**Background**

Small data centres back up to LTO tape cartridges, and somebody changes the tapes by hand each night. They need a modular tape library: a cabinet in stacked modules, in which one robot carries cartridges between storage slots and tape drives. Operators load and unload it from the front; technicians service it from front and rear. We expect to sell 2,000 a year.

**Goals**

- At least 115 cartridges within the robot's reach, at least 15 of them in places that an operator can load from the front.
- Room for at least five drives. Two are fitted at first. A drive is changed from the rear without tools while the others work.
- The robot covers its full height in 8 s or less.
- In a power cut the robot neither falls nor drops its cartridge, and the operator can still take out the cartridges at the front.
- The robot doesn't move while anyone can reach it.
- The front opens by at least 90 degrees for service.
- Works cost of 2,200 euros or less, without drives and cartridges.

**Constraints**

- Rack: 19 inch, opening 450 mm, 14U (622 mm) at most; it stands on the rack's rails or on a table. Depth 920 mm at most, handles included.
- Mass: 75 kg at most with two drives and no cartridges.
- Cartridge: 102 mm long, 105.4 wide, 21.5 high, 0.2 kg. Both sides have notches 6 to 12 mm and 80 to 88 mm from the label's face. One corner of the far end is cut by 9 mm.
- Drive: 146 mm wide, 82.6 high, 205 deep, 3 kg, 30 W at 5 V and 12 V. It ejects a cartridge 21 mm proud, and loads one that is pushed 9 mm past that place with up to 10 N.
- Air through a drive warms by 10 K at most.
- Mains 100 to 240 V by C14 cords; Ethernet to the host.
- Dry server room, 10 to 35 °C. IEC 62368-1 applies.

# The design

**What the brief fixes**

The rack's opening sets the width. I take 442 mm, which leaves 4 mm a side, and a height of 619 mm. The hard cases are the turning room between two walls of cartridges, a lift that crosses a joint between modules, and a power cut with a cartridge in the gripper.

**Fitting the cartridges round a robot**

1. **Two walls and an aisle.** A single wall of three columns has 66 slots in reach; with 18 in drawers that makes 84, short of 115. So cartridges stand on both sides of a central aisle, and drives close its rear end. The labels stand at least 103 mm from the centre line. The picker turns between them on a radius of about 100 mm.

2. **Two modules, 5U on 9U.** Decks, covers, slot columns and racks are common to both. Fifteen columns of eight slots and three magazines of six hold 138 cartridges. The picker can't get below the third row of the 9U, so ten slots stay empty and 128 count.

3. **Slots that hold without power.** Columns and magazines are polycarbonate V0 mouldings that hang on hooks. Two moulded tongues click 0.9 mm into each cartridge's rear notches. A rib at the back passes only the cut corner, so a cartridge turned the wrong way stands proud.

**Lifting across a joint**

4. **Racks, not belts or screws.** A belt or screw has to suit the height of the whole stack. Racks 195 mm long with a 5 mm pitch end on half a tooth space and butt across the joint. Six make two lines, in the aisle's left corners.

5. **One motor for both ends.** Two motors would need synchronising and cost more. One 8 mm stainless shaft runs the length of the platform, with a 20-tooth acetal pinion at each end. One turn lifts 20 x 5 = 100 mm, so 50 rpm gives 83 mm/s.
   - I estimate the robot at 3 kg: 30 N x 15.9 mm = 0.48 N m, against the motor's 1.8 N m.
   - In a jam the rated torque puts 1.8 N m / 15.9 mm = 113 N on the front pinion. That is 113 / (6.3 x 1.59 x 0.32) = 35 MPa at the tooth root, which acetal bears for a short time. The driver limits the current to this.

6. **A platform that hangs from one side.** It is a folded hat section in the left half of the aisle. Masts at both ends carry guide blocks 51 mm apart, whose tongues run in grooves of the racks. An overhang of about 2 N m loads them with 2 / 0.051 = 39 N at each level. At a friction of 0.1 that drags with 8 N, so the 30 N of weight still brings the robot down. The tracks need grease.

7. **Holding in a power cut.** The motor has a power-off brake. A one-way clutch of 2.5 N m lets a technician raise a dead robot by hand, and it stays where it is left.

**Reaching slot and drive**

8. **Traverse, turn, reach.**
   - A stepper turns a lead screw under the platform's lip, which moves the carriage 10 mm a turn and 248 mm in all. A belt would need pulleys and a tensioner.
   - The picker turns 187 degrees on a 6805 ball bearing, by a 20-tooth pinion round a fixed ring of 100.
   - The arm runs out 125 mm; the slots need up to 122. Its motor gives 2π x 0.04 N m / 5 mm = 50 N before losses. At 40% efficiency 20 N remain for the 10 N that a drive asks.

9. **Fingers that a pull closes.** A spring shuts two steel fingers 2.5 mm into the front notches, and a solenoid opens them. Their pivots lie inboard of the teeth, so a pull tightens the grip and a power cut changes nothing.

**Keeping people out and air moving**

10. **Drawers before door.** Two drawers on ball slides carry the magazines. A sprung bolt locks each one; a pin pushed through a small hole frees it without power. The door's edge lies behind the drawer's front, so the drawer must open first. Switches on both doors and both drawers cut the robot's 24 V. The price is that the robot stops whenever a drawer is open.

11. **Sleds with their own fans.** Each drive sits on a sled with a blind-mate plug, a handle and one thumb screw. A hood joins the drive to a 60 mm fan. A rise of 10 K at 30 W needs 30 / (1.2 x 1005 x 10) = 2.5 l/s; the fan moves 12 l/s in free air. Fillers shut empty bays. An open bay leads to the aisle 274 mm in, where the robot could strike a hand. So the ear of each sled or filler covers an inductive switch in the rear panel, which cuts the robot's 24 V once the ear is 4 mm away. The price is that the robot waits during a change of drive; the other drives run on. Mains stays inside the bought supplies.

**Making it at 2,000 a year**

- Decks, sides, frames, trays and platform: 1.21 mm steel, punched on a turret and, except the sides, folded. No dies to pay for; holes stay clear of bends. The edges of the large panels are brushed after punching, or their burrs would cut hands and cables. The frame is galvanised and bonds bare; covers, sides, door plates and drawer trays are powder coated with their seats masked.
- Ribs, shelves and fillers, at 6,000 to 12,000 each: stamped, with webs no thinner than the sheet.
- Picker deck, arm and fingers: laser-cut stainless, blackened against glare.
- Fronts, picker body and bezels: PC-ABS V0 mouldings, with even walls and draft. Racks: PA6-GF30 V0.
- Lift shaft and hub: turned.
- Bought: motors, rails, slides, locks, screen, cable reel, supplies, fans, sensors and fasteners.

**Order of assembly**

1. Clinch the pins. Fit backplane and, in the 5U, the cable reel to the bulkhead; lock and switches to the front frame; in the 9U, racks to both; bay switches to the rear panel; slides to the right side.
2. Stand column walls, bulkhead, shelves, rear panel and front frame between the decks; rivet on the sides.
3. Hang the doors; rivet the drawer trays to their slides; hang the columns and magazines.
4. Screw on the bottom cover, stack the modules and tighten four thumb screws.
5. Build the picker and carriage, join them to the platform, grease the tracks, lower the robot with the 5U's racks on its guide blocks and screw these racks on.
6. Fit the top cover; slide in supplies, sleds and control blade; add fillers and cartridges.

**Check against the brief**

- Cartridges in reach: met, 128, of which 18 in drawers. At the top and bottom rows the lift has only about 1 mm to spare. Without them 116 remain, 16 in drawers.
- Drives: met, six bays, changed by thumb screw and handle.
- Full height in 8 s: met by rated speed, 525 / 83 = 6.3 s; starting and stopping add to it.
- Power cut: met for robot and cartridge, missed for taking out at the front. Brake and sprung fingers hold robot and cartridge, and a pin frees the drawers, but an arm that stops inside a magazine blocks that drawer. Before release a capacitor must feed the control and the reach motor until the arm is home, through the robot's safety switches so that they still cut it off; it has yet to be sized and to free a blocked drawer in a trial.
- Robot still while in reach: not met yet. Ten switches at doors, drawers and drive bays are there to cut the robot's 24 V, but the relay for this must still be added, and its circuit must be shown to stand a single fault. A sled or filler that is 4 mm out still shuts its bay to a hand.
- Front opening: met, 104 degrees, where a lanyard stops the door.
- Rack: met, 442 x 619 of 450 x 622 mm. Depth: met, 825 of 920 mm over the handles.
- Mass: met, 66 of 75 kg by estimate.
- Loading a drive: reach met, 116 of 125 mm; the push of 10 N to be tested.
- Drive air: to be tested.
- Drive power: 6 x 30 = 180 W of the supplies' 2 x 350 W; the sled boards' converters to 5 V and 12 V have yet to be designed.
- Mains: met, C14 inlets on supplies for 100 to 240 V. Network: the blade has the opening for an Ethernet jack, which must still be added.
- Temperature range and IEC 62368-1: to be tested. Ring gear, clutch gear, pinions and guide blocks are not of V0 grade; the test house must accept them as gears and bearings, or their material must change.
- Cost: not costed against the 2,200 euros; made and bought pieces must be priced before release. One lift motor, common pieces and punching without dies serve it.

Weak spots:

- The slot shelves taper to 0.6 mm at the mouth; a moulding study must show that they fill, or they must be thicker.
- The notch positions must be checked against the LTO drawing before moulds are cut.
- A dead robot can be raised by hand, but not lowered; that needs a hand release on the motor's brake.
- There are no rack ears.
- The model still lacks the capacitor for the arm.

design.py (build123d, millimetres) builds the pieces and their assembly, and ends with product, the parts list, where each made piece names the folder of its shop programs. Its other words: bodies: what moves as one, the first standing still; joins: how the copies of a body hold; joints: a tree, each at 0 in the pose drawn; stops: copies that meet at the end of a range; loops: pins that close a linkage; couples: gears, screws, belts and cables; followers: pushed along until they touch; cables: drawn only; order: each copy with the way it comes from, and how far; show: about six seconds of the product at work; along: threaded on before the wire is fixed; carries: the load of its use; yearly: how many are made in a year; spec: the ratings, loads, sizes and flows of such a product; tools: tool points with their payload. Part 1 of 4:

FILE: design.py
"""Modular tape library, 14U: a 5U control module on a 9U expansion module, with one robot for both."""
from collections import namedtuple
from functools import cache
from math import acos, atan2, cos, degrees, pi, radians, sin, sqrt, tan

from build123d import *


# ---------------------------------------------------------------- sizes: sheet and cabinet
HALF, DEPTH, HEIGHT, SEAM = 221, 760, 619, 400  # the body passes the 450 opening of a 19 inch rack
T, T2, BEND_R = 1.21, 1.52, 1.6  # 18 and 16 gauge sheet
B, B2 = T + BEND_R, T2 + BEND_R  # from a flange's outer face to where its bend starts
COLLAR, CLEAR3 = 1.1, 3.4  # height of a tapped collar; hole for M3
INNER = HALF - T
Module = namedtuple("Module", "name z h tiers bays slides")
LOW = Module("9U", T, SEAM - T, 2, 4, (58, 340))
HIGH = Module("5U", SEAM, HEIGHT - SEAM - T, 1, 2, (58, 182))
MODULES = (LOW, HIGH)
SIDES = (-1, 1)
NOSE = 1.5  # sides, decks and covers stand out before the front frame
RIVET_Y, RIVET_Z, RIVET_HOLE = (55, 380, 705), 12.5, 3.3
DECK_FLANGE, EAR, EAR_L = 20, (5, 19), 64
AISLE_X, AISLE_END, DOORWAY = 106, 486, 86
COVER_SCREWS = [(s * 190, y) for s in SIDES for y in (25, 466, 735)]
STACK_SCREWS = [(s * 113, y) for s in SIDES for y in (50, 464)]
STACK_PINS = [(-170, 70), (-190, 600)]
PIN, PIN_L = 4, 8  # self-clinching pin
TAB, BULKHEAD_TAB_X, WALL_TABS = 20, 170, {-1: (130, 275, 420), 1: (240, 330, 420)}
FRAME_FLANGE, FRAME_RIVETS = (111, 195, 18), [(125, 11.5), (180, 11.5)]
RIB_X, BAY_RIB_X, RIB_W, RIB_HOOK, RIB_DROP = -134, 128.5, 40, 8, 5
RIB_HOOKS = {LOW: (50, 140, 220, 350), HIGH: (50, 130)}
RIBS = [(RIB_X, T, 1), (BAY_RIB_X, AISLE_END + T, 1), (RIB_X, DEPTH - T, -1)]  # x, the wall's inner face, the way from it

# ---------------------------------------------------------------- sizes: slots and drawers
CART_L, CART_W, CART_H = 102, 105.4, 21.5  # LTO cartridge
CART_KEY, CART_EDGE, NOTCH, CATCH_NOTCH = 9, 0.7, (6, 12), (80, 88)  # its cut corner, its broken edges, and its side notches from the label's face
SLOT_PITCH, SLOT_W, LEDGE, SLOT_DRAFT, SLOT_R = 24.5, 106.2, 2.7, 0.5, 1
COLUMN_SLOTS, MAGAZINE_SLOTS, COLUMN_DEPTH, COLUMN_BACK = 8, 6, 101, 2.5  # the shelves stand out to the decks' edge
SIDE_DEPTH = 89.5  # the side walls end behind the picker's fingers
COLUMN_Y, COLUMN_Z, MAGAZINE_Z, MAGAZINE_PITCH, WALL_X = (155, 275, 395), 2, 51, 155, 207.5
TONGUE_ROOT, TONGUE_W, TONGUE_SLIT, CATCH_BITE, CATCH_RAMPS = 42, 8, 1.5, 0.9, (20, 30)  # two sprung catches in each slot; their ramps in and out
SHUT_OFF, COLUMN_GAP = 3, 3  # the lean of the windows round the catches; room over a column
KEY_RIB_X, KEY_RIB_H, LEAD_IN = -49.6, 4, (3, 0.35, 0.2)
HOOK_X, HOOK_W, HOOK_Z, HOOK_LIP = 30, 10, 36, 3.5
SLIDE_L, SLIDE_H, SLIDE_T, SLIDE_Y, DRAWER_TRAVEL = 400, 27, 10, 5, 280
SLIDE_RIVETS, TRAY_RIVETS = (45, 365), (40, 155)
TRAY_X, TRAY_END, TRAY_Z, POST_X = INNER - SLIDE_T - T, 212, 21, 102.5
LOCK_X, LOCK_Z, LOCK_STROKE, LOCK_SCREWS = 187, 28, 6, [(-8, 0), (8, 0)]
BOLT_Y = T + 7
CATCH_X, SWITCH_AT, SNAP_HOLE = 45, {"door": (-165, EAR[1] / 2), "drawer": (130, 34)}, (20, 8)

# ---------------------------------------------------------------- sizes: fronts
WALL, DRAFT, RIM, FRONT_GAP = 2.5, 1, 3.6, 1.5
BOW, DISH = (22, 38), (21, 30)  # how far the faces stand out at the edges and in the middle
DISH_Y, DISH_SLOPE = (31, 154.5), (1.7, 2.1)  # the sunk field of the 5U, and the slopes under and over it
SEAM_X, SEAM_GAP, DRAWER_GAP = 91.3, 0.2, 1.2
SPAN = {"left": (-HALF, -SEAM_X - SEAM_GAP), "centre": (SEAM_GAP - SEAM_X, SEAM_X - SEAM_GAP), "right": (SEAM_X + DRAWER_GAP, HALF)}
FRONT_Z = {LOW: (FRONT_GAP, SEAM - FRONT_GAP), HIGH: (SEAM + FRONT_GAP, HEIGHT)}
VENT_W, VENT_PITCH, VENT_TOP = 4.5, 12.25, 213
VENT_X = [212 - k * VENT_PITCH for k in range(10)] + [80.5 - k * VENT_PITCH for k in range(4)]
GROOVES, GROOVE_DEPTH = {LOW: [(7, 390.5)], HIGH: [(5.5, 25), (32, 151)]}, 5.5
POCKET_X, POCKET_Y, POCKET_FLOOR = (186, 214), {LOW: (7.5, 389), HIGH: (33, 150.5)}, 9
RELEASE_X, RELEASE_Y, RELEASE_D = 162.5, 11, 6
SCREEN, SCREEN_Y, SCREEN_CASE, SCREEN_FACE = (88, 116), 91.5, (104.6, 144, 8.5), 26.8
SCREEN_SCREWS = [(i * 58, SCREEN_Y + j * 50) for i in SIDES for j in SIDES]
BADGE, BADGE_Y, LABEL, LABEL_AT, LABEL_DEPTH = (78, 35), 193, (62, 11), (-144, 11.5), 0.3
DOOR_LIP, LIP_END, LIP_PLAY = (4, 2), 4, 0.3  # the door's edge lies behind the locked drawer's front
KEY_Y, BUTTON_X, BUTTON_D, LAMP_X, LAMP_D, KEY_PLAY, PRESS = 10.5, 67, 12, (38, 48), 3, 0.4, 0.25
PANEL_BOARD, PANEL_X, PANEL_FACE, PANEL_HOLES = (76, 14), 48, 25, [(-20, 0), (33, 0)]
GRILLE, GRILLE_Y, GRILLE_FACE, GRILLE_SHEET = (95, 357), 199, 34.5, (106, 367)
GRILLE_D, GRILLE_PITCH, GRILLE_HOLES, GRILLE_TABS = 4.5, 7.3, (13, 47), (-150, 150)
BOSS_X = {"left": (-172, -104), "centre": (-76, 76), "right": (106, 170)}
BOSS_Y = {LOW: (36, 199, 362), HIGH: (42, 146)}
PIVOT, DOOR_OPEN, BUSH_FLANGE, DOOR_CABLE = (-213.5, -12.5), 106, 0.75, (-190, 28)
EAR_R, DOOR_PLAY, BRACKET_X, BRACKET_SCREWS, BRACKET_DROP = 5, 0.4, (-208, -191), (-203.5, -195.5), 11
STAY_X, STAY_Z, STAY_L, STAY_T, STAR_T = (-124, -108), {LOW: 348, HIGH: 133}, 158, 0.8, 0.4  # the door's lanyard, from frame to door

# ---------------------------------------------------------------- sizes: lift (heights from the platform's underside)
RACK_PITCH, RACK_L, RACK_H, RACK_FOOT, RACK_SCREW = 5, 195, 8, 2.5, (7.8, 78)
RACK_TRACK, RACK_EDGE = (4.4, 11.3), 13.7  # the groove behind the teeth, in which the guide blocks run
RACK_Z = {LOW: (SEAM - 1.5 * RACK_L, SEAM - RACK_L / 2), HIGH: (SEAM + RACK_L / 2,)}
RACK_M, PINION_TEETH, PINION_W, GEAR_W, GEAR_WEB = RACK_PITCH / pi, 20, 6.3, 8, 2.2
PINION_R = RACK_M * PINION_TEETH / 2
SHAFT_X, SHAFT_Z, SHAFT_D, JOURNAL_D, SHAFT_END, SHOULDER = -75, 18.5, 8, 6, 1.5, 14.5
RACK_X, LIFT_MOTOR_X = SHAFT_X - PINION_R, SHAFT_X + 2 * PINION_R
BLOCK_T, BLOCK_H, BLOCK_TAIL, BLOCK_BOSS, BLOCK_PLAY, TRACK_PLAY = 3, 30, 10, 11, 0.4, 0.1
BLOCK_Z, BLOCK_SCREWS, SETBACK = (SHAFT_Z, 69.5), [(4, -10.5), (4, 10.5)], RACK_H + BLOCK_PLAY + BLOCK_T
RACK_STEP = 0.6  # room for the step between two racks, on the flank of each tongue that the overhang doesn't load
BLOCK_AT = list(zip((SHAFT_X, SHAFT_X + RACK_STEP), BLOCK_Z))
BEAM_X, BEAM_Y, LIP_X, LIP_FROM = (-91.2, -3), (T + SETBACK, AISLE_END - SETBACK), (-99, 15), 64
END_X, END_H, MAST_X, MAST_H, MAST_LIP = 28, (36, 26), (-63, -80), 88, 15  # the end walls, and their masts with a narrower lip
LIFT_MOTOR_D, LIFT_MOTOR_L, LIFT_PILOT, LIFT_HOLES_R, LIFT_MOTOR_SHAFT = 32, 110, 16, 13, BEAM_Y[0] - SHAFT_END
CLUTCH, CLUTCH_KEY, SHAFT_KEY = (SHAFT_D, 22, 9), (2, 0.6), (2, 0.9)  # one-way bearing CSK8PP, keyed outside and inside
SENSOR_H, LIFT_SENSOR_AT, TRAVERSE_SENSOR_Y, TURN_SENSOR_AT, ARM_SENSOR_AT, ARM_SENSOR_GAP = 9, (-14, 19), 86, (-58.5, 2), (-42, 15), 1.5
BUMPER_H, BUMPERS = 2, [(x, y) for x in (-78, -16) for y in (40, 458)]
TROUGH, TROUGH_AT = (320, 22, 12, 1.5), (-17, 150)
CORES, CORE_D, CORE_PITCH, LOOP_R, LOOP_Y, RELIEF_AT = 8, 1, 1.8, 14, 330, (459, 10.5)  # the flat cable and its loop; where the reel's cable enters

# ---------------------------------------------------------------- sizes: traverse and turn
TRAVERSE, TRAVERSE_LEAD, LEAD_X, LEAD_Z, LEAD_D, LEAD_L, NUT_HOLES = (-4, 244), 10, 11.5, 17, 6, 417, 7.5
Rail = namedtuple("Rail", "w h length screws top wide long gap holes screw")  # a miniature profile rail, and from top on its slider
TRACK, TRACK_X, TRACK_SLIDERS = Rail(9, 6.5, 340, (-160, -80, 0, 80, 160), 10, 20, 28.9, 2, (10, 15), 3), 7, 32
CARRIAGE, CARRIAGE_Z, FLAG, FLAG_ROOT = (36, 48), 37, 68, 42  # only the flag reaches under the turn's home sensor
LIP_Z, TRACK_Y = CARRIAGE_Z - T - TRACK.top, COLUMN_Y[1]
STOP_POSTS = [(TRACK_X, COLUMN_Y[0] + end + s * (TRACK_SLIDERS + TRACK.long / 2 + PIN / 2)) for s, end in zip(SIDES, TRAVERSE)]
BEARING, HUB_BORE, HUB_FLANGE, HUB_FACE, CAP_HOLE = (25, 37, 7), 10, 28, 0.1, 6  # ball bearing 6805
RING_TEETH, TURN_TEETH, TURN_M, RING_W, RING_SCREW_R, HUB_SCREW_R = 100, 20, 1, 8, 32, 8
TURN, TURN_PIN_R, TURN_MOTOR_ANGLE = (-5, 182), 25, 206
Stepper = namedtuple("Stepper", "side length holes screw deep")
NEMA11, LONG_NEMA11 = Stepper(28, 32, 23, 2.5, 2.5), Stepper(28, 45, 23, 2.5, 3.5)
FLAT_FROM, WASHER = 3, 0.5  # where a motor's flat begins; washer M2.5

# ---------------------------------------------------------------- sizes: picker (u toward the slot, v across, w up from its deck)
DECK_Z, DECK_NOSE, DECK_BEVEL, REACH, ARM_HOME, REACH_LEAD = 49.5, 88, (0.4, 20), 125, -18, 5
LEAD_SLOT, LEAD_HOLE_AT = (4.8, 2), (-73, -49)  # the way of the picker's cable
RAIL, RAIL_U, RAIL_V, SLIDER_U = Rail(7, 4.8, 155, (-60, 0, 60), 8, 17, 22.5, 1.5, (8, 12), 2), -1.5, 57.2, -46
SCREW_U, SCREW_V, SCREW_W, SCREW_L, SCREW_TIP, ARM_TAB_U, SMALL_NUT_HOLES = -71.5, 35, 26, 143, (3, 3.5), -41, 6.5
GEAR_HEAD, CAN_D, CAN_L, CAN_RISE = (-23, 9, 12), 17, 29, 4.5  # the reach motor: its gear head from and to, across the screw, and thick
FINGER_PIVOT, FINGER_PLAY, FINGER_BITE, HORN, HORN_FLARE = (-24, 49.5), 0.08, 2.5, (10.5, CART_W / 2 + 0.5), 2.5
SOLENOID, SOLENOID_U, SOLENOID_AXIS, SOLENOID_SCREWS = (26, 12, 11), -27, 6.3, [(-5, 0), (5, 0)]
GRIP_PIN, GRIP_U, GRIP_STROKE = (2, 12), -10, 6
BODY_U, BODY_WALL, BODY_LEAN, ROOF, CHEEK_V, STEP_W, SKIRT_V = (-66, 72), 2, 3, 31.3, 54.6, 12.5, 67.9
BODY_FEET, BODY_RIM = [(u, s * 70.8) for u in (-30, 50) for s in SIDES], 74.2
VEE, WINDOW, EYES_V, EYE_D, PORT_AT, PORT_D = (-6, 12), (-33, 15), 31, 13, (-27, 32), 8  # the roof's opening and window; its two ringed and two plain holes
RIB_T, RIB_H, GUSSETS = 1.4, 3.5, range(-50, 70, 20)
PICKER_BOARD_U, PICKER_BOARD_V, PICKER_BOARD_R, MOTOR_BAY = -39.5, 66, 91, (-68, -19)
PICKER_BOARD_W, PICKER_HOLES, READER_AT = ROOF + BODY_WALL, [(-46, -51.3), (-62, 10), (-46, 51.3)], (-48, 0)  # the reader hangs under the board, 144 from the labels

# ---------------------------------------------------------------- sizes: rear bays and boards
Bay = namedtuple("Bay", "x w h pitch plug ear tabs")
WIDE, NARROW = Bay(24, 204, 85, 92, 88, -111, (-66, 90)), Bay(168, 74, 40, 46, 0, 43, (-21, 21))
BAY_Z, BAY_PLAY, BAY_NOSE, BAY_KEY, LODGE, NARROW_BAYS, SUPPLY_BAYS, PLUG_Z, PLUG_Y = 14, 0.4, 8, 4, 3, 3, 2, 20, 499
DRIVE, DRIVE_Y, EJECTED = (146, 205, 82.6), 499, 21  # 5.25 inch full-height drive; a cartridge that stands out of it clears the lift
MOUTH, AIR_WAYS = (54, 42, 65), (14, 20, 26)  # the cartridge's way into it: half its width, its floor and its roof
BEZEL, BEZEL_WALL, FUNNEL, GUIDE_LIP = (72, 5, 82, 12.5), 2.2, (10, 4), (56, 7.5, 3)  # half width, foot, top, depth; flare at the sides and above; half width, reach, ears
GRIP_WAY, LOAD_PUSH = (65, 46.5, 55.5), 9  # half width, floor and roof of the open gripper's way through the funnel; how far past its ejected place a cartridge is pushed to load
BEZEL_SCREWS, BEZEL_LAMP = [(s * 62, 33) for s in SIDES], (56, 76)
DRIVE_SCREWS = [(s * 69.85, DRIVE_Y + y) for s in SIDES for y in (47.4, 126.6)]
FAN, FAN_HOLES, FAN_Z, HANDLE_X, HANDLE_L, PORT_X = 60, 50, 44, 76, 50, 36
BAY_SWITCH, BAY_SWITCH_X, BAY_SWITCH_SCREWS, SWITCH_FACE, LONG_EAR = (16, 38, 12), -104, [(0, -15), (0, 15)], 12, 25  # the long ear of a sled or drive filler covers its bay's switch
HOOD_SCREWS, HOOD_GROMMET, TAB_PLAY = [(s * 55 - WIDE.x, 73) for s in SIDES], (722, PLUG_Z + 1), 0.05
PCB, STANDOFF_D, BOARD_LIFT, BACKPLANE_LIFT = 1.6, 4.2, 5, 11
BACKPLANE_X, BACKPLANE_Z, BACKPLANE_POSTS = (104, 206), 16, (128, 200)
BACKPLANE_Y = AISLE_END + T - BACKPLANE_LIFT
ROBOT_BOARD, ROBOT_BOARD_AT = (60, 300), (-59, 300)
ROBOT_HOLES = [(i * 24, j * 140) for i in SIDES for j in (-1, 0, 1)]
SLED_BOARD, SLED_BOARD_AT, SLED_HOLES = (46, 130), (75.5, 610), [(i * 18, j * 60) for i in SIDES for j in SIDES]
CONTROL_BOARD, CONTROL_BOARD_Y, JACK_X, JACK_Y = (64, 150), DEPTH - 77, -10, 63.5
JACK_PEGS = [(JACK_X + s * 5.71, JACK_Y + 2) for s in SIDES]  # RJ45 jack
CONTROL_HOLES = [(i * 27, j * 68) for i in SIDES for j in SIDES]
REEL_AT, REEL_D, REEL_SCREWS, REEL_NOSE = (-148, 135), 84, [(0, -48), (0, 48)], (32, -22)
GROMMET_X, GROMMET_DROP, GROMMET_D = 160, 14, 14
BACKPLANE_JACKS = {"down": (-146, 27), "lock": (-188, 44), "door": (-188, 64), "screen": (-188, 84), "reel": (-146, 146),
                   "drawer": (-188, 140), "up": (-146, 146), "bays": (-188, 104)}
ROBOT_JACKS = {"lift": (4, -142), "brake": (23, -127), "encoder": (23, -114), "traverse": (23, -99), "lift home": (23, -86), "traverse home": (23, -74), "picker": (23, -18), "reel": (4, 140)}
PICKER_JACKS = {"grip": (-43.5, -10, 0), "turn home": (-56, -62, -90), "arm home": (-46, -62, -90),  # place, and the way that the mouth faces
                **{name: (87 * cos(radians(a)), 87 * sin(radians(a)), a) for name, a in (("reach", 198), ("robot", 209), ("turn", 219))}}
SLED_JACKS = {"bay": (0, -58), "power": (0, 58), "port": (-18, 42), "fan": (18, 46)}
CONTROL_JACK, PANEL_JACK = (0, -67), (-31, 0)

CUT = Mode.SUBTRACT
ON_FLOOR = (Align.CENTER, Align.CENTER, Align.MIN)
X, Y, Z = Vector(1, 0, 0), Vector(0, 1, 0), Vector(0, 0, 1)


# ---------------------------------------------------------------- places
def aim(at, way, x_dir=None):
    """A place whose z axis points the given way."""
    return Location(Plane(at, x_dir=x_dir or (Y if way.X else X), z_dir=way))


def front(x, y, z):
    return aim((x, y, z), -Y)


def square(pitch, across=None):
    return [(i * pitch / 2, j * (across or pitch) / 2) for i in SIDES for j in SIDES]


def ring(r, count, start=0):
    return [(r * cos(radians(start + 360 * k / count)), r * sin(radians(start + 360 * k / count))) for k in range(count)]


def moved(points, x, y):
    return [(x + a, y + b) for a, b in points]


def rivet_spots(m):
    return [(y, z) for y in RIVET_Y for z in (RIVET_Z, m.h - RIVET_Z)]


def rack_screws(m):
    return [(RACK_X - RACK_SCREW[0], z - m.z + e * RACK_SCREW[1]) for z in RACK_Z[m] for e in SIDES]


def floors(m, bay):
    return [BAY_Z + k * bay.pitch for k in range(m.bays if bay is WIDE else NARROW_BAYS)]


def sockets(m):
    return [(bay.x + bay.plug, z + PLUG_Z) for bay in (WIDE, NARROW) for z in floors(m, bay)]


def backplane_top(m):
    return floors(m, WIDE)[-1] + 52


def backplane_posts(m):
    return [(x, z) for x in BACKPLANE_POSTS for z in [floor + 9 for floor in floors(m, WIDE)] + [backplane_top(m) - 7]]


def grommets(m):
    return [(s * GROMMET_X, m.h - GROMMET_DROP) for s in SIDES]


def switch_seats(m):
    return [(BAY_SWITCH_X, z + WIDE.h / 2) for z in floors(m, WIDE)]


def hooks(slots):
    return [(s * HOOK_X, y) for s in SIDES for y in (HOOK_Z, slots * SLOT_PITCH - HOOK_Z)]


def tiers(m, slots):
    return [COLUMN_Z + k * slots * SLOT_PITCH if slots == COLUMN_SLOTS else MAGAZINE_Z + k * MAGAZINE_PITCH for k in range(m.tiers)]


def wall_columns(side):
    return COLUMN_Y if side < 0 else COLUMN_Y[1:]


def bosses(m, *parts):
    return [(x, y) for part in parts for x in BOSS_X[part] for y in BOSS_Y[m]]


# ---------------------------------------------------------------- features
def patch(x0, y0, x1, y1, mode=Mode.ADD):
    with Locations(((x0 + x1) / 2, (y0 + y1) / 2)):
        Rectangle(abs(x1 - x0), abs(y1 - y0), mode=mode)


def windows(points, w, h):
    with Locations(*points):
        Rectangle(w, h, mode=CUT)


def holes(points, d):
    with Locations(*points):
        Circle(d / 2, mode=CUT)


def block(x0, y0, z0, x1, y1, z1, mode=Mode.ADD):
    with Locations(((x0 + x1) / 2, (y0 + y1) / 2, (z0 + z1) / 2)):
        Box(abs(x1 - x0), abs(y1 - y0), abs(z1 - z0), mode=mode)


def rounds(points, d, z0, z1, on=Location(), mode=Mode.ADD):
    with Locations(*[on * Pos(x, y, (z0 + z1) / 2) for x, y in points]):
        Cylinder(d / 2, abs(z1 - z0), mode=mode)


def cones(points, d0, d1, z0, z1, mode=Mode.ADD):
    with Locations(*[(x, y, z0) for x, y in points]):
        Cone(d0 / 2, d1 / 2, z1 - z0, align=ON_FLOOR, mode=mode)


def pierce(points, d, on):
    rounds(points, d, -2, 2, on, CUT)


def collars(points, on, way=1):
    """Drawn and tapped M3 collars on the face z = 0 of a place."""
    rounds(points, 3 + T, 0, way * COLLAR, on)
    rounds(points, 3, -2, 2, on, CUT)


def countersinks(points, d, head, angle, top, t=T, on=Location()):
    with Locations(*[on * aim((x, y, t * top), Z if top else -Z) for x, y in points]):
        CounterSinkHole(d / 2, head / 2, t + 1, angle)

def flange(a, b, height, way=1, t=T, lip=0):
    """A square bend and its leg on the edge a to b of a sheet that lies on z = 0, to the left of that edge."""
    run = Vector(b) - Vector(a)
    out = run.normalized().cross(Z)
    corners = [(-t - BEND_R, 0), (0, 0), (0, height)] + [(-lip, height)] * bool(lip)
    inside = [(-lip, height - t), (-t, height - t)] if lip else [(-t, height)]
    with BuildPart() as leg:
        with BuildSketch(Plane((*a, 0 if way > 0 else t), x_dir=out, z_dir=out.cross(Z * way))) as section:
            Polygon((-t - BEND_R - 1, 0), *corners[1:], *inside, (-t, t), (-t - BEND_R - 1, t), align=None)
            for x, ys, r in ((0, (0, height), BEND_R + t), (-t, (t, height - t), BEND_R)):
                fillet([v for v in section.vertices() if any(v.distance_to((x, y, 0)) < 1e-6 for y in ys[:1 + bool(lip)])], r)
            patch(-t - BEND_R - 1, 0, -t - BEND_R, t, CUT)
        extrude(amount=run.length, dir=run.normalized())
    return leg.part


def tapered(x0, y0, x1, y1, z0, z1, angle, r=0):
    """A block with these sizes at z0, which narrows toward z1."""
    with BuildPart() as lump:
        for z in (z0, z1):
            less = abs(z - z0) * tan(radians(angle))
            with BuildSketch(Plane.XY.offset(z)) as level:
                patch(x0 + less, y0 + less, x1 - less, y1 - less)
                if r:
                    fillet(level.vertices(), r - less)
        loft(ruled=True)
    return lump.part

def turned(*profile):
    """A solid of revolution about z, from its (diameter, z) corners."""
    with BuildPart() as solid:
        with BuildSketch(Plane.XZ):
            Polygon(*[(d / 2, z) for d, z in profile], align=None)
        revolve()
    return solid.part


# ---------------------------------------------------------------- cabinet
def make_side(m, side):
    with BuildPart() as panel:
        with BuildSketch():
            patch(-NOSE, 0, DEPTH, m.h)
        extrude(amount=T)
        slides = [(y, z) for y in SLIDE_RIVETS for z in m.slides if side > 0]
        countersinks(rivet_spots(m) + slides, RIVET_HOLE, 6, 120, side > 0)
    return panel.part


def make_deck(top):
    way, edge = (-1 if top else 1), INNER - B
    with BuildPart() as deck:
        with BuildSketch():
            patch(-edge, -NOSE, edge, DEPTH)
            patch(-AISLE_X, -NOSE, AISLE_X, AISLE_END + T + 0.1, CUT)
            patch(-140, AISLE_END + 45, 140, DEPTH - 45, CUT)
            windows([(s * (WALL_X + T / 2), y) for s in SIDES for y in WALL_TABS[s]], T + 0.2, TAB + 0.2)
            windows([(x, y + way * RIB_W / 2) for x, y, way in RIBS], T + 0.2, TAB + 0.2)
            windows([(s * BULKHEAD_TAB_X, AISLE_END + T / 2) for s in SIDES], TAB + 0.2, T + 0.2)
            holes(STACK_PINS, PIN if top else PIN + 0.4)
            if top:
                patch(-HALF, -NOSE, BRACKET_X[1] + 1, 0.1, CUT)  # room for the hinge bracket
            else:
                patch(PIVOT[0] - EAR_R, 5, PIVOT[0] + 20, PIVOT[1] - EAR_R)  # hinge ear
                holes([PIVOT], PIN)
                holes(STACK_SCREWS, CLEAR3 + 0.4)
        extrude(amount=T)
        add([flange((INNER, 8), (INNER, DEPTH), DECK_FLANGE, way), flange((-INNER, DEPTH), (-INNER, 8), DECK_FLANGE, way)])
        for s in SIDES:
            pierce([(y, T - RIVET_Z if top else RIVET_Z) for y in RIVET_Y], RIVET_HOLE, aim((s * INNER, 0, 0), X))
        countersinks(FRAME_RIVETS, RIVET_HOLE, 6, 120, top)
        collars(COVER_SCREWS + STACK_SCREWS * top, Pos(0, 0, 0 if top else T), way)
    return deck.part


def rib_slots(m, x):
    windows([(x, z + (RIB_HOOK + RIB_DROP) / 2 + 0.2) for z in RIB_HOOKS[m]], T + 0.2, RIB_HOOK + RIB_DROP + 0.4)


def make_rib(m):
    """Stiffens a flat wall, into which it hooks at x = 0; its tabs stand in the decks."""
    with BuildPart() as rib:
        with BuildSketch():
            patch(0, T, RIB_W, m.h - T)
            with Locations((RIB_W / 2, m.h / 2)):
                Rectangle(TAB, m.h)
            for z in RIB_HOOKS[m]:
                patch(-T - 3, z - RIB_DROP, 0, z + RIB_HOOK)
                patch(-1.5, z - RIB_DROP, 0, z, CUT)
        extrude(amount=T)
    return rib.part


def end_wall(m, way):
    """What front frame and rear panel share: a wall between the decks, with an ear for each corner rivet."""
    edge = INNER - T
    with BuildPart() as wall:
        with BuildSketch():
            patch(B - edge, T, edge - B, m.h - T)
            patch(0.3 - INNER, DECK_FLANGE + 2, INNER - 0.3, m.h - DECK_FLANGE - 2)
            rib_slots(m, RIB_X)
        extrude(amount=T)
        for low, high in (EAR, (m.h - EAR[1], m.h - EAR[0])):
            add([flange((edge, low), (edge, high), EAR_L, way), flange((-edge, high), (-edge, low), EAR_L, way)])
        for s in SIDES:
            pierce([(z, RIVET_Y[0] if way > 0 else T - RIVET_Y[0]) for z in (RIVET_Z, m.h - RIVET_Z)], RIVET_HOLE, aim((s * edge, 0, 0), X))
    return wall.part


def make_front_frame(m):
    x0, x1, deep = FRAME_FLANGE
    with BuildPart() as frame:
        add(end_wall(m, -1))
        block(0.1 - AISLE_X, 0, 0, AISLE_X - 0.1, m.h, T)
        with BuildSketch():
            patch(-DOORWAY, EAR[1], DOORWAY, m.h - EAR[1])
            patch(POST_X, MAGAZINE_Z - 4, HALF, m.h - EAR[1])
            patch(TRAY_X - 3, EAR[1], HALF, MAGAZINE_Z)
            with Locations(*SWITCH_AT.values(), (CATCH_X, m.h - EAR[1] / 2)):
                Rectangle(*SNAP_HOLE)
            with Locations(*moved(LOCK_SCREWS, LOCK_X, LOCK_Z), *[(x, m.h - BRACKET_DROP) for x in BRACKET_SCREWS]):
                Circle(CLEAR3 / 2)
            with Locations((RELEASE_X, RELEASE_Y + 1)):
                Circle(RELEASE_D / 2 + 0.5)
            with Locations(*[((x0 + x1) / 2, z) for z in (0, m.h)]):  # reliefs beside the flanges
                Rectangle(x1 - x0 + 2 * (x0 - AISLE_X + 0.1), 2 * (T + B))
        extrude(amount=T, mode=CUT)
        add([flange((x0, T), (x1, T), deep, -1), flange((x1, m.h - T), (x0, m.h - T), deep, -1)])
        for z in (T, m.h - T):
            pierce([(x, T - y) for x, y in FRAME_RIVETS], RIVET_HOLE, front(0, z, 0))
        collars(rack_screws(m), Pos(0, 0, T))
        collars([(STAY_X[0], STAY_Z[m])], Location(), -1)
        if m is HIGH:
            pierce([DOOR_CABLE], GROMMET_D, Location())
    return frame.part


def make_hinge_bracket():
    """Carries a door's upper pin; when it is unscrewed, the door lifts off the lower one."""
    x0, x1 = BRACKET_X
    with BuildPart() as bracket:
        with BuildSketch():
            patch(PIVOT[0] - EAR_R, PIVOT[1] - EAR_R, x1, -B2)
            holes([PIVOT], PIN)
        extrude(amount=T2)
        add(flange((x1, 0), (x0, 0), BRACKET_DROP + 5, -1, T2))
        pierce([(x, T2 - BRACKET_DROP) for x in BRACKET_SCREWS], 3, front(0, 0, 0))
    return bracket.part


def make_bulkhead(m):
    with BuildPart() as bulkhead:
        with BuildSketch():
            patch(-213, T, 213, m.h - T)
            patch(0.3 - INNER, DECK_FLANGE + 2, INNER - 0.3, m.h - DECK_FLANGE - 2)
            patch(0.1 - AISLE_X, 0, AISLE_X - 0.1, m.h)
            with Locations(*[(s * BULKHEAD_TAB_X, m.h / 2) for s in SIDES]):
                Rectangle(TAB, m.h)
            windows([(0, z + T + (BEZEL[1] + BEZEL[2]) / 2) for z in floors(m, WIDE)], 2 * BEZEL[0] + 3, BEZEL[2] - BEZEL[1] + 3)
            windows(sockets(m)[:m.bays], 14, 26)
            windows(sockets(m)[m.bays:], 50, 26)
            windows([(bay.x + x, z - T / 2) for bay in (WIDE, NARROW) for z in floors(m, bay) for x in bay.tabs], TAB + 0.2, T + 0.2)
            rib_slots(m, BAY_RIB_X)
            holes(backplane_posts(m), STANDOFF_D)
            holes(grommets(m), GROMMET_D)
        extrude(amount=T)
        collars(rack_screws(m) + moved(REEL_SCREWS, *REEL_AT) * (m is HIGH), Location(), -1)
    return bulkhead.part


def make_rear_panel(m):
    with BuildPart() as panel:
        add(end_wall(m, 1))
        with BuildSketch():
            for bay in (WIDE, NARROW):
                half = bay.w / 2 + BAY_PLAY
                for k, z in enumerate(floors(m, bay)):
                    top, side = z + bay.h + BAY_PLAY, -1 if bay is NARROW and k < SUPPLY_BAYS else 1
                    patch(bay.x - half, z, bay.x + half, top)
                    patch(bay.x + side * half, top, bay.x + side * (half - BAY_KEY), top - BAY_KEY, CUT)  # a tooth keeps out a wrong or upturned unit
                    patch(bay.x - half - T - 0.1, z - T, bay.x + half + T + 0.1, z + BAY_NOSE + 0.2)
        extrude(amount=T, mode=CUT)
        collars([(bay.x + bay.ear, z + bay.h / 2) for bay in (WIDE, NARROW) for z in floors(m, bay)], Pos(0, 0, T))
        pierce(switch_seats(m), SWITCH_FACE + 0.4, Location())
        pierce([spot for seat in switch_seats(m) for spot in moved(BAY_SWITCH_SCREWS, *seat)], CLEAR3, Location())
    return panel.part


def make_cover():
    with BuildPart() as cover:
        with BuildSketch():
            patch(-HALF, -NOSE, HALF, DEPTH)
        extrude(amount=T)
        countersinks(COVER_SCREWS, 3.7, 5.5, 90, True)
    return cover.part


def hook_slots(y, heights, slots):
    windows([(y + a, z + b + HOOK_LIP) for z in heights for a, b in hooks(slots)], HOOK_W + 0.6, 2 * HOOK_LIP)


def make_column_wall(m, side):
    ys = wall_columns(side)
    with BuildPart() as wall:
        with BuildSketch():
            patch(ys[0] - 58, T, ys[-1] + 58, m.h - T)
            with Locations(*[(y, m.h / 2) for y in WALL_TABS[side]]):
                Rectangle(TAB, m.h)
            for y in ys:
                hook_slots(y, tiers(m, COLUMN_SLOTS), COLUMN_SLOTS)
        extrude(amount=T)
    return wall.part


def make_shelf(bay):
    """A lipped channel from the bulkhead to the rear panel; its nose and tabs lodge in both."""
    half, start, end, height = bay.w / 2 + BAY_PLAY + T, AISLE_END + T, DEPTH - T + LODGE, bay.h + BAY_PLAY + 2 * T
    with BuildPart() as shelf:
        with BuildSketch():
            patch(B - half, start, half - B, end)
            with Locations(*[(x, start) for x in bay.tabs]):
                Rectangle(TAB, 2 * LODGE)
            if bay is WIDE:
                patch(35 - half, start + 40, half - 35, DEPTH - 40, CUT)
        extrude(amount=T)
        add([flange((half, start), (half, end), height, lip=10), flange((-half, end), (-half, start), height, lip=10)])
        block(-half, DEPTH - T, T + BAY_NOSE, half, end, height, CUT)
    return shelf.part


# ---------------------------------------------------------------- slots and drawers
def hook_windows(slots):
    with BuildPart() as steel:
        for x, y in hooks(slots):
            block(x - HOOK_W / 2, y - HOOK_LIP, -T - 0.3, x + HOOK_W / 2, y, COLUMN_BACK + 1)
    return steel.part


def tongues(slots, steel=False):
    """The springs in both walls of each slot, which point to its back and click into the cartridge; or the steel that frees them from behind."""
    root, less, lean = TONGUE_ROOT, (TONGUE_ROOT - COLUMN_BACK) * tan(radians(SLOT_DRAFT)), tan(radians(SHUT_OFF))
    shank, peak, outer = CART_W / 2 - 0.1, CART_W / 2 - CATCH_BITE, SLOT_W / 2 + LEDGE - less
    run_in, run_out = ((shank - peak) / tan(radians(angle)) for angle in CATCH_RAMPS)
    crest = COLUMN_BACK + CART_L - CATCH_NOTCH[1] + 2
    back = [(outer + 2, root), (outer + 2 + root * lean, 0), (peak - crest * lean, 0)] if steel else [(outer, root), (outer - 0.4, crest - run_out), (shank, crest - run_out)]
    half, draft = (TONGUE_W / 2 + TONGUE_SLIT, root * lean) if steel else (TONGUE_W / 2, -0.5)
    with BuildPart() as pair:
        with BuildSketch(Plane.XZ):
            Polygon((peak, crest), (shank, crest + run_in), (SLOT_W / 2 + less, root), *back, align=None)
            mirror(about=Plane.YZ)
        extrude(amount=SLOT_PITCH / 2, both=True)
        with BuildSketch(Plane.YZ):
            Polygon((-half - draft, 0), (half + draft, 0), (half, root), (-half, root), align=None)
        extrude(amount=SLOT_W, both=True, mode=Mode.INTERSECT)
    return [Pos(0, k * SLOT_PITCH + (SLOT_PITCH - COLUMN_GAP + LEDGE) / 2) * solid for k in range(slots) for solid in pair.solids()]


@cache
def slot_room():
    """The room of one slot, from its floor y = 0: drafted, rounded in its corners, and flared where side walls and shelves end, to lead the cartridge in."""
    run, side, shelf = LEAD_IN
    with BuildPart() as room:
        for z, wider, higher in ((COLUMN_BACK, 0, 0), (SIDE_DEPTH - run, 0, 0), (SIDE_DEPTH, side, 0), (COLUMN_DEPTH - run, side, 0), (COLUMN_DEPTH, side, shelf)):
            more = (z - COLUMN_BACK) * tan(radians(SLOT_DRAFT))
            with BuildSketch(Plane((0, (SLOT_PITCH - LEDGE) / 2, z))):
                RectangleRounded(SLOT_W + 2 * (more + wider), SLOT_PITCH - LEDGE + 2 * (more + higher), SLOT_R + more)
        loft(ruled=True)
        fillet(room.edges().group_by(Axis.Z)[0], 0.9 * SLOT_R)
    return room.part


def make_column(slots):
    """A stack of cartridge slots that hangs on four hooks; z runs from its back to its mouth."""
    half, height = SLOT_W / 2, slots * SLOT_PITCH - COLUMN_GAP
    with BuildPart() as column:
        block(-half - LEDGE, 0, 0, half + LEDGE, height, COLUMN_BACK)
        add(tapered(-half - LEDGE, 0, half + LEDGE, height, COLUMN_BACK, COLUMN_DEPTH, SLOT_DRAFT))
        add([Pos(0, k * SLOT_PITCH + LEDGE) * slot_room() for k in range(slots)], mode=CUT)
        with BuildSketch(Plane.XZ):  # room for the fingers
            Polygon((half - 6, COLUMN_DEPTH), (half - 1, SIDE_DEPTH), (half + LEDGE, SIDE_DEPTH), (half + LEDGE, COLUMN_DEPTH), align=None)
            mirror(about=Plane.YZ)
        extrude(amount=-height, mode=CUT)
        add(tapered(KEY_RIB_X - 1, 1, KEY_RIB_X + 1, height - 1, COLUMN_BACK, COLUMN_BACK + KEY_RIB_H, DRAFT))  # only the cartridge's cut corner passes it
        add(tongues(slots, steel=True), mode=CUT)
        add(tongues(slots))
        with BuildSketch():
            with Locations(*[(0, k * SLOT_PITCH + 13) for k in range(slots)]):
                RectangleRounded(36, 10, 3)
        extrude(amount=COLUMN_BACK, mode=CUT)
        for x, y in hooks(slots):
            block(x - HOOK_W / 2, y - HOOK_LIP, -T - 2.3, x + HOOK_W / 2, y + 2.5, 0)
        add(hook_windows(slots), mode=CUT)
    return column.part


def make_drawer_tray(m):
    face, drop = -RIM - T, FRONT_Z[m][0] - m.z
    with BuildPart() as tray:
        with BuildSketch():
            patch(face + B, TRAY_Z, TRAY_END, m.h - TRAY_Z)
            hook_slots(COLUMN_Y[0], tiers(m, MAGAZINE_SLOTS), MAGAZINE_SLOTS)
            holes([(BOLT_Y, LOCK_Z)], 6)
        extrude(amount=T)
        add(flange((face, m.h - TRAY_Z), (face, TRAY_Z), TRAY_X + T - 98, -1))
        pierce([(y + drop, x - TRAY_X) for x, y in bosses(m, "right")], 4, aim((face, 0, 0), X))
        countersinks([(y, z) for y in TRAY_RIVETS for z in m.slides], RIVET_HOLE, 6, 120, False)
    return tray.part


# ---------------------------------------------------------------- fronts: x across, y up, z toward the viewer
def radius(curve):
    rise = curve[1] - curve[0]
    return (HALF ** 2 + rise ** 2) / (2 * rise)


def stands(curve, x):
    return curve[1] - radius(curve) + sqrt(radius(curve) ** 2 - x * x)


def front_height(m):
    return FRONT_Z[m][1] - FRONT_Z[m][0]


@cache
def front_body(m, part, inset=0):
    """The solid shape of a front, or with an inset the room inside it."""
    (x0, x1), height = SPAN[part], front_height(m)
    with BuildPart() as body:
        with BuildSketch(Plane.XZ):
            with BuildLine():
                arc = ThreePointArc(*[(x, stands(BOW, x) - inset) for x in (-HALF - 2, 0, HALF + 2)])
                Polyline(arc @ 1, (HALF + 2, 0), (-HALF - 2, 0), arc @ 0)
            make_face()
        extrude(amount=-height)
        add(tapered(x0 + inset, inset, x1 - inset, height - inset, RIM, BOW[1] + 1, DRAFT, 1.5 + (not inset)), mode=Mode.INTERSECT)
        if m is HIGH:
            low, high, z = DISH_Y[0] - inset / 4, DISH_Y[1] + inset / 4, DISH[1] - inset
            with BuildSketch(Plane.YZ):
                Polygon((low, z), (high, z), (high + 12 * DISH_SLOPE[1], z + 12), (low - 12 * DISH_SLOPE[0], z + 12), align=None)
            axis = Axis((0, 0, DISH[1] - radius(DISH)), Y)
            add(revolve(axis=axis, revolution_arc=12, mode=Mode.PRIVATE).rotate(axis, -6), mode=CUT)
    return body.part


def grooves(m, wall=0):
    spots = [(-x, y0, y1, stands(DISH if m is HIGH and y0 > DISH_Y[0] else BOW, x) - GROOVE_DEPTH) for x in VENT_X[:3] for y0, y1 in GROOVES[m]]
    half = VENT_W / 2 - 0.15 + wall
    return [tapered(x - half, y0 - wall * (1 if y0 > 6 else 2), x + half, y1 + wall, z - wall, z + 10, -2) for x, y0, y1, z in spots]


def finger_pocket(m, wall=0):
    """A scoop whose left side is open, so that fingers hook behind the face."""
    (x0, x1), (y0, y1) = POCKET_X, POCKET_Y[m]
    with BuildPart() as scoop:
        with BuildSketch(Plane.XZ) as section:
            Polygon((x0 + 1.5 + 0.1 * wall, POCKET_FLOOR - wall), (x1 - 1 + wall, POCKET_FLOOR - wall), (x1 + 1 + wall, BOW[1]),
                    (x0 + 1.5 - 0.1 * (BOW[1] - POCKET_FLOOR), BOW[1]), align=None)
            fillet(section.vertices().group_by(Axis.Y)[0].sort_by(Axis.X)[-1], 11 + wall)
        extrude(amount=-front_height(m))
        add(tapered(x0 - 9, y0 - wall, x1 + 9, y1 + wall, POCKET_FLOOR - 3, BOW[1], -DRAFT), mode=Mode.INTERSECT)
    return scoop.part


@cache
def front_room(m, part):
    """The hollow of a front, less its bosses and the walls round grooves and pocket."""
    posts = [(bosses(m, part), RIM + T, 6.8, 2.9)]
    if (m, part) == (HIGH, "centre"):
        posts += [(SCREEN_SCREWS, SCREEN_FACE - SCREEN_CASE[2] + 1, 5.6, 2.4), (moved(PANEL_HOLES, PANEL_X, KEY_Y), PANEL_FACE, 5.6, 2.4)]
    with BuildPart() as room:
        add(front_body(m, part, WALL))
        walls = room.faces().filter_by(lambda face: face.bounding_box().min.Z < RIM + 0.01)
        fillet([edge for face in walls for edge in face.edges() if edge.bounding_box().min.Z > RIM + 1], WALL / 2 - 0.05)
        for points, z, d, pilot in posts:
            cones(points, d, d + 0.02 * (BOW[1] - z), z, BOW[1], CUT)
            for x, y in points:
                floor = stands(DISH if m is HIGH and y > DISH_Y[0] else BOW, abs(x) + 2) - WALL
                cones([(x, y)], pilot, pilot - 0.018 * (floor - z), z, floor)
        if part == "left":
            add(grooves(m, 2), mode=CUT)
            for y in (0, front_height(m)):  # room for the hinge ears
                add(tapered(-HALF - 1, y - 4.1, PIVOT[0] + 24, y + 4.1, RIM, 20, 3))
        if part == "right":
            add(finger_pocket(m, WALL), mode=CUT)
            block(SEAM_X, LIP_END - 0.5, RIM, SEAM_X + DOOR_LIP[0] + 0.5, front_height(m) - LIP_END + 0.5, RIM + DOOR_LIP[1] + LIP_PLAY)
        else:  # the door plate and the screen's cable cross the seam
            x0, x1 = (x - SEAM_X for x in ((-4, 0.5) if part == "left" else (-0.5, 4)))
            block(x0, WALL + 0.1, RIM, x1, front_height(m) - WALL - 0.1, RIM + T)
            if m is HIGH:
                add(tapered(x0, DOOR_CABLE[1] - 6, x1, DOOR_CABLE[1] + 3, RIM, RIM + 8, 3))
    return room.part

def make_front(m, part):
    x0, x1 = SPAN[part]
    with BuildPart() as shell:
        add(front_body(m, part))
        add(front_room(m, part), mode=CUT)
        if m is HIGH:
            for x in (s * x for s in SIDES for x in VENT_X if x0 < s * x < x1):
                arch = DISH_Y[1] + DISH_SLOPE[1] * (stands(BOW, x) - stands(DISH, x)) + 1
                add(tapered(x - VENT_W / 2, arch, x + VENT_W / 2, VENT_TOP, stands(BOW, x) + 1, stands(BOW, x) - 4, 2), mode=CUT)
        if part == "left":
            add(grooves(m), mode=CUT)
        if part == "centre":
            block(x1 - 1, LIP_END, RIM, x1 + DOOR_LIP[0], front_height(m) - LIP_END, RIM + DOOR_LIP[1])
        if part == "right":
            add(finger_pocket(m), mode=CUT)
            rounds([(RELEASE_X, RELEASE_Y)], RELEASE_D, 20, BOW[1], mode=CUT)
        if (m, part) == (HIGH, "left"):  # a sunk field for the model's label
            add(Pos(*LABEL_AT, DISH[0]) * make_box(*LABEL, BOW[1]) - front_body(m, part, LABEL_DEPTH), mode=CUT)
        if (m, part) == (LOW, "centre"):
            w, h = GRILLE[0] / 2, GRILLE[1] / 2
            add(tapered(-w, GRILLE_Y - h, w, GRILLE_Y + h, BOW[1] + 1, GRILLE_FACE - 1, 3, 7), mode=CUT)
        if (m, part) == (HIGH, "centre"):
            w, h = SCREEN[0] / 2, SCREEN[1] / 2
            add(tapered(-w, SCREEN_Y - h, w, SCREEN_Y + h, DISH[1] + 1, SCREEN_FACE - 0.5, 10, 1.5), mode=CUT)
            block(-BADGE[0] / 2, BADGE_Y - BADGE[1] / 2, BOW[1] - 1, BADGE[0] / 2, BADGE_Y + BADGE[1] / 2, BOW[1] + 0.2)  # name plate
            rounds([(BUTTON_X, KEY_Y)], BUTTON_D + 0.5, 32, BOW[1], mode=CUT)
            rounds([(x, KEY_Y) for x in LAMP_X], LAMP_D, 32, BOW[1], mode=CUT)
    return shell.part


def make_door_plate(m):
    drop, low, high = FRONT_Z[m][0] - m.z, T + BUSH_FLANGE, m.h - T2 - BUSH_FLANGE - DOOR_PLAY
    with BuildPart() as plate:
        with BuildSketch():
            patch(3 - HALF, low + B, DOORWAY - 3, high - B)
            holes(moved(bosses(m, "left", "centre"), 0, drop), 4)
            if m is LOW:
                windows([(0, GRILLE_Y + drop)], 84, GRILLE[1] - 20)
                windows([(s * (GRILLE_SHEET[0] - T) / 2, GRILLE_Y + drop + y) for s in SIDES for y in GRILLE_TABS], T + 0.6, TAB + 0.6)  # with room for both coats
            else:
                with Locations((0, 181)), GridLocations(7, 7, 22, 4):
                    Circle(2.5, mode=CUT)
                holes([DOOR_CABLE], GROMMET_D)
        extrude(amount=T)
        x0, x1 = 3 - HALF, PIVOT[0] + 14
        add([flange((x0, low), (x1, low), 18.2 - RIM), flange((x1, high), (x0, high), 18.2 - RIM)])
        collars([(STAY_X[1], STAY_Z[m])], Pos(0, 0, T))
        for y in (low, high):
            pierce([(PIVOT[0], -PIVOT[1] - RIM)], 5.5, front(0, y, 0))
    return plate.part


def grille_holes():
    across, rows = GRILLE_HOLES
    return [((i - across // 2) * GRILLE_PITCH * sin(pi / 3), (j - (rows - 1 + i % 2) / 2) * GRILLE_PITCH) for i in range(across) for j in range(rows + i % 2)]


def make_grille():
    """A perforated channel behind its window, whose tabs stand in the door plate."""
    w, h, leg = GRILLE_SHEET[0] / 2, GRILLE_SHEET[1] / 2, GRILLE_FACE - RIM - T
    with BuildPart() as grille:
        blank = Face(Wire.make_rect(2 * (w - B), 2 * h), [Wire.make_circle(GRILLE_D / 2, Plane((x, y, 0))) for x, y in grille_holes()])
        extrude(blank, T, dir=Z)
        add([flange((w, -h), (w, h), leg, -1), flange((-w, h), (-w, -h), leg, -1)])
        with Locations(*[(s * (w - T / 2), y, T / 2 - leg) for s in SIDES for y in GRILLE_TABS]):
            Box(T, TAB, 3 * T)
    return grille.part


BUTTON_SEAT, BUTTON_FLANGE = stands(BOW, BUTTON_X + 7) - WALL - PANEL_FACE, 1.2


def make_button():
    top, seat, back = stands(BOW, BUTTON_X) + 1 - PANEL_FACE, BUTTON_SEAT, BUTTON_SEAT - BUTTON_FLANGE
    return turned((0, 5 + KEY_PLAY), (1.8, 5 + KEY_PLAY), (2, top - 2), (BUTTON_D - 3.2, top - 2), (BUTTON_D - 3, back), (BUTTON_D + 2, back), (BUTTON_D + 2, seat),
                  (BUTTON_D, seat), (BUTTON_D - 0.1, top - 0.6), (BUTTON_D - 1.2, top), (0, top))


# ---------------------------------------------------------------- gears and racks
def teeth(module, count):
    """An involute wheel of 20 degrees with a tooth on +x, thinned for backlash."""
    pitch = module * count / 2
    base, tip, root = pitch * cos(radians(20)), pitch + module, pitch - 1.25 * module
    involute = lambda r: tan(acos(base / r)) - acos(base / r)
    flank = [(r, (pi / 2 - 0.1) / count + involute(pitch) - involute(r)) for r in (max(base, root), pitch, tip)]
    edges = []
    for k in range(count):
        at = lambda r, a: (r * cos(2 * pi * k / count + a), r * sin(2 * pi * k / count + a))
        up, down, foot = [at(r, -a) for r, a in flank], [at(r, a) for r, a in flank[::-1]], flank[0][1]
        gap = [down[-1], *([at(root, foot), at(root, 2 * pi / count - foot)] if root < base else []), at(flank[0][0], 2 * pi / count - foot)]
        edges += [Edge.make_three_point_arc(*up), Edge.make_line(up[-1], down[0]), Edge.make_three_point_arc(*down)]
        edges += [Edge.make_line(a, b) for a, b in zip(gap, gap[1:])]
    return Face(Wire(edges))


def recess(inner, outer, deep):
    """The ring that cores a moulded wheel from below: drafted, and rounded at its floor."""
    with BuildPart() as core:
        with BuildSketch(Plane.XZ) as section:
            Polygon((inner / 2, 0), (outer / 2, 0), (outer / 2 - 0.1, deep), (inner / 2 + 0.1, deep), align=None)
            fillet(section.vertices().group_by(Axis.Y)[-1], min(1.2, (outer - inner) / 5))
        revolve()
    return core.part


def make_pinion(module, count, bore, flat):
    """A moulded wheel; flat: how much its D bore lacks."""
    with BuildPart() as gear:
        extrude(teeth(module, count), PINION_W, dir=Z)
        add(recess(bore + 4.4, module * (count - 2.5) - 4, PINION_W - GEAR_WEB), mode=CUT)
        with BuildSketch():
            Circle(bore / 2)
            patch(bore / 2 - flat, -bore, bore, bore, CUT)
        extrude(amount=PINION_W, mode=CUT)
    return gear.part


def make_lift_pinion():
    return make_pinion(RACK_M, PINION_TEETH, JOURNAL_D - 0.1, 1 - 0.02)


def make_clutch_gear():
    (wide, deep), r = CLUTCH_KEY, CLUTCH[1] / 2
    with BuildPart() as gear:
        extrude(teeth(RACK_M, PINION_TEETH), GEAR_W, dir=Z)
        rounds([(0, 0)], CLUTCH[1] - 0.1, 0, GEAR_W, mode=CUT)
        block(r - deep, -wide / 2, 0, r + 1, wide / 2, GEAR_W)
    return gear.part


def make_turn_pinion():
    return make_pinion(TURN_M, TURN_TEETH, 5 - 0.06, 0.5 - 0.02)


def make_ring_gear(stock=0):
    """stock: what the mould leaves in the bearing's seat, for boring."""
    seat, rim, web = BEARING[1], TURN_M * (RING_TEETH - 2.5) - 4.4, RING_W - GEAR_WEB
    with BuildPart() as gear:
        extrude(teeth(TURN_M, RING_TEETH), RING_W, dir=Z)
        add(recess(seat + 4.4, rim, web), mode=CUT)
        cones(ring(RING_SCREW_R, 3), 5.8, 6, 0, web)
        rounds([(0, 0)], seat - stock, 0, BEARING[2], mode=CUT)
        rounds([(0, 0)], seat - 3, 0, RING_W, mode=CUT)
        rounds(ring(RING_SCREW_R, 3), 2.3, 0, RING_W, mode=CUT)
        with BuildSketch(Plane.XY.offset(web)):  # the stop pin's track
            with BuildLine() as track:
                CenterArc((0, 0), TURN_PIN_R, 180 - TURN[1] + 0.7, TURN[1] - TURN[0] - 1.4)
            SlotArc(track.wire(), PIN + 0.6)
        extrude(amount=RING_W - web, mode=CUT)
    return gear.part


def make_rack():
    """x runs from the pitch line away from the pinion; each end is half a tooth space, so that racks butt."""
    tip, root, half, slope = -RACK_M, 1.25 * RACK_M, RACK_PITCH / 4 - 0.08, tan(radians(20))
    outline = [(RACK_EDGE, -RACK_L / 2), (RACK_EDGE, RACK_L / 2), (root, RACK_L / 2)]
    for k in range(RACK_L // RACK_PITCH):
        y = RACK_L / 2 - (k + 0.5) * RACK_PITCH
        outline += [(x, y + s * (half + x * slope)) for s, xs in ((1, (root, tip)), (-1, (tip, root))) for x in xs]
    with BuildPart() as rack:
        with BuildSketch():
            Polygon(*outline, (root, -RACK_L / 2), align=None)
        extrude(amount=RACK_H, dir=Z)
        add(tapered(-10, 0.05 - RACK_L / 2, RACK_EDGE, RACK_L / 2 - 0.05, 0, RACK_H, 0.7), mode=Mode.INTERSECT)
        with BuildSketch(Plane.XZ) as track:
            Polygon((RACK_TRACK[0], RACK_FOOT), (RACK_TRACK[1], RACK_FOOT), (RACK_TRACK[1] + 0.07, RACK_H), (RACK_TRACK[0] - 0.07, RACK_H), align=None)
            fillet(track.vertices().group_by(Axis.Y)[0], 0.5)
        extrude(amount=RACK_L, both=True, mode=CUT)
        rounds([(RACK_SCREW[0], s * RACK_SCREW[1]) for s in SIDES], CLEAR3, 0, RACK_FOOT, mode=CUT)
    return rack.part


# ---------------------------------------------------------------- lift
def make_guide_block():
    """Its tongue runs in the rack's track, and bevels lead it over the steps between racks. Two on each mast keep the platform level; the lower one bears the lift shaft."""
    # the robot sinks by its weight alone: tracks and tongues get a film of synthetic PTFE grease for plastics
    near, far, half = PINION_R + RACK_TRACK[0] + TRACK_PLAY + RACK_STEP, PINION_R + RACK_TRACK[1] - TRACK_PLAY, BLOCK_H / 2
    with BuildPart() as guide:
        with BuildSketch() as plate:
            patch(-BLOCK_TAIL, -half, far + 1.5, half)
            fillet(plate.vertices(), 1)
        extrude(amount=BLOCK_T)
        chamfer(guide.edges().group_by(Axis.Z)[-1], 0.8)
        with BuildSketch(Plane.XY.offset(BLOCK_T)):
            Polygon((near, -10), (near + 1, -14), (far - 1, -14), (far, -10), (far, 10), (far - 1, 14), (near + 1, 14), (near, 10), align=None)
        extrude(amount=3.6, taper=1)
        add(tapered(near + 1.9, -11, far - 1.9, 11, BLOCK_T + 3.6, 0, 1, 1), mode=CUT)
        cones([(0, 0)], BLOCK_BOSS - 0.15, BLOCK_BOSS, -4, 0)
        rounds([(0, 0)], JOURNAL_D + 0.2, -4, BLOCK_T, mode=CUT)
        countersinks(BLOCK_SCREWS, CLEAR3, 5.5, 90, True, BLOCK_T)
    return guide.part


SHAFT_L = AISLE_END - T - 2 * SHAFT_END


def make_lift_shaft():
    """z runs from the rear end to the front end; the seats of the pinions are knurled."""
    half = [(0, 0), (JOURNAL_D - 1, 0), (JOURNAL_D, 0.5), (JOURNAL_D, SHOULDER), (SHAFT_D - 0.6, SHOULDER), (SHAFT_D, SHOULDER + 0.3)]
    with BuildPart() as shaft:
        add(turned(*half, *[(d, SHAFT_L - z) for d, z in half[::-1]]))
        for z in (0, SHAFT_L - PINION_W):
            block(JOURNAL_D / 2 - 1, -JOURNAL_D, z, JOURNAL_D, JOURNAL_D, z + PINION_W, CUT)
    return shaft.part
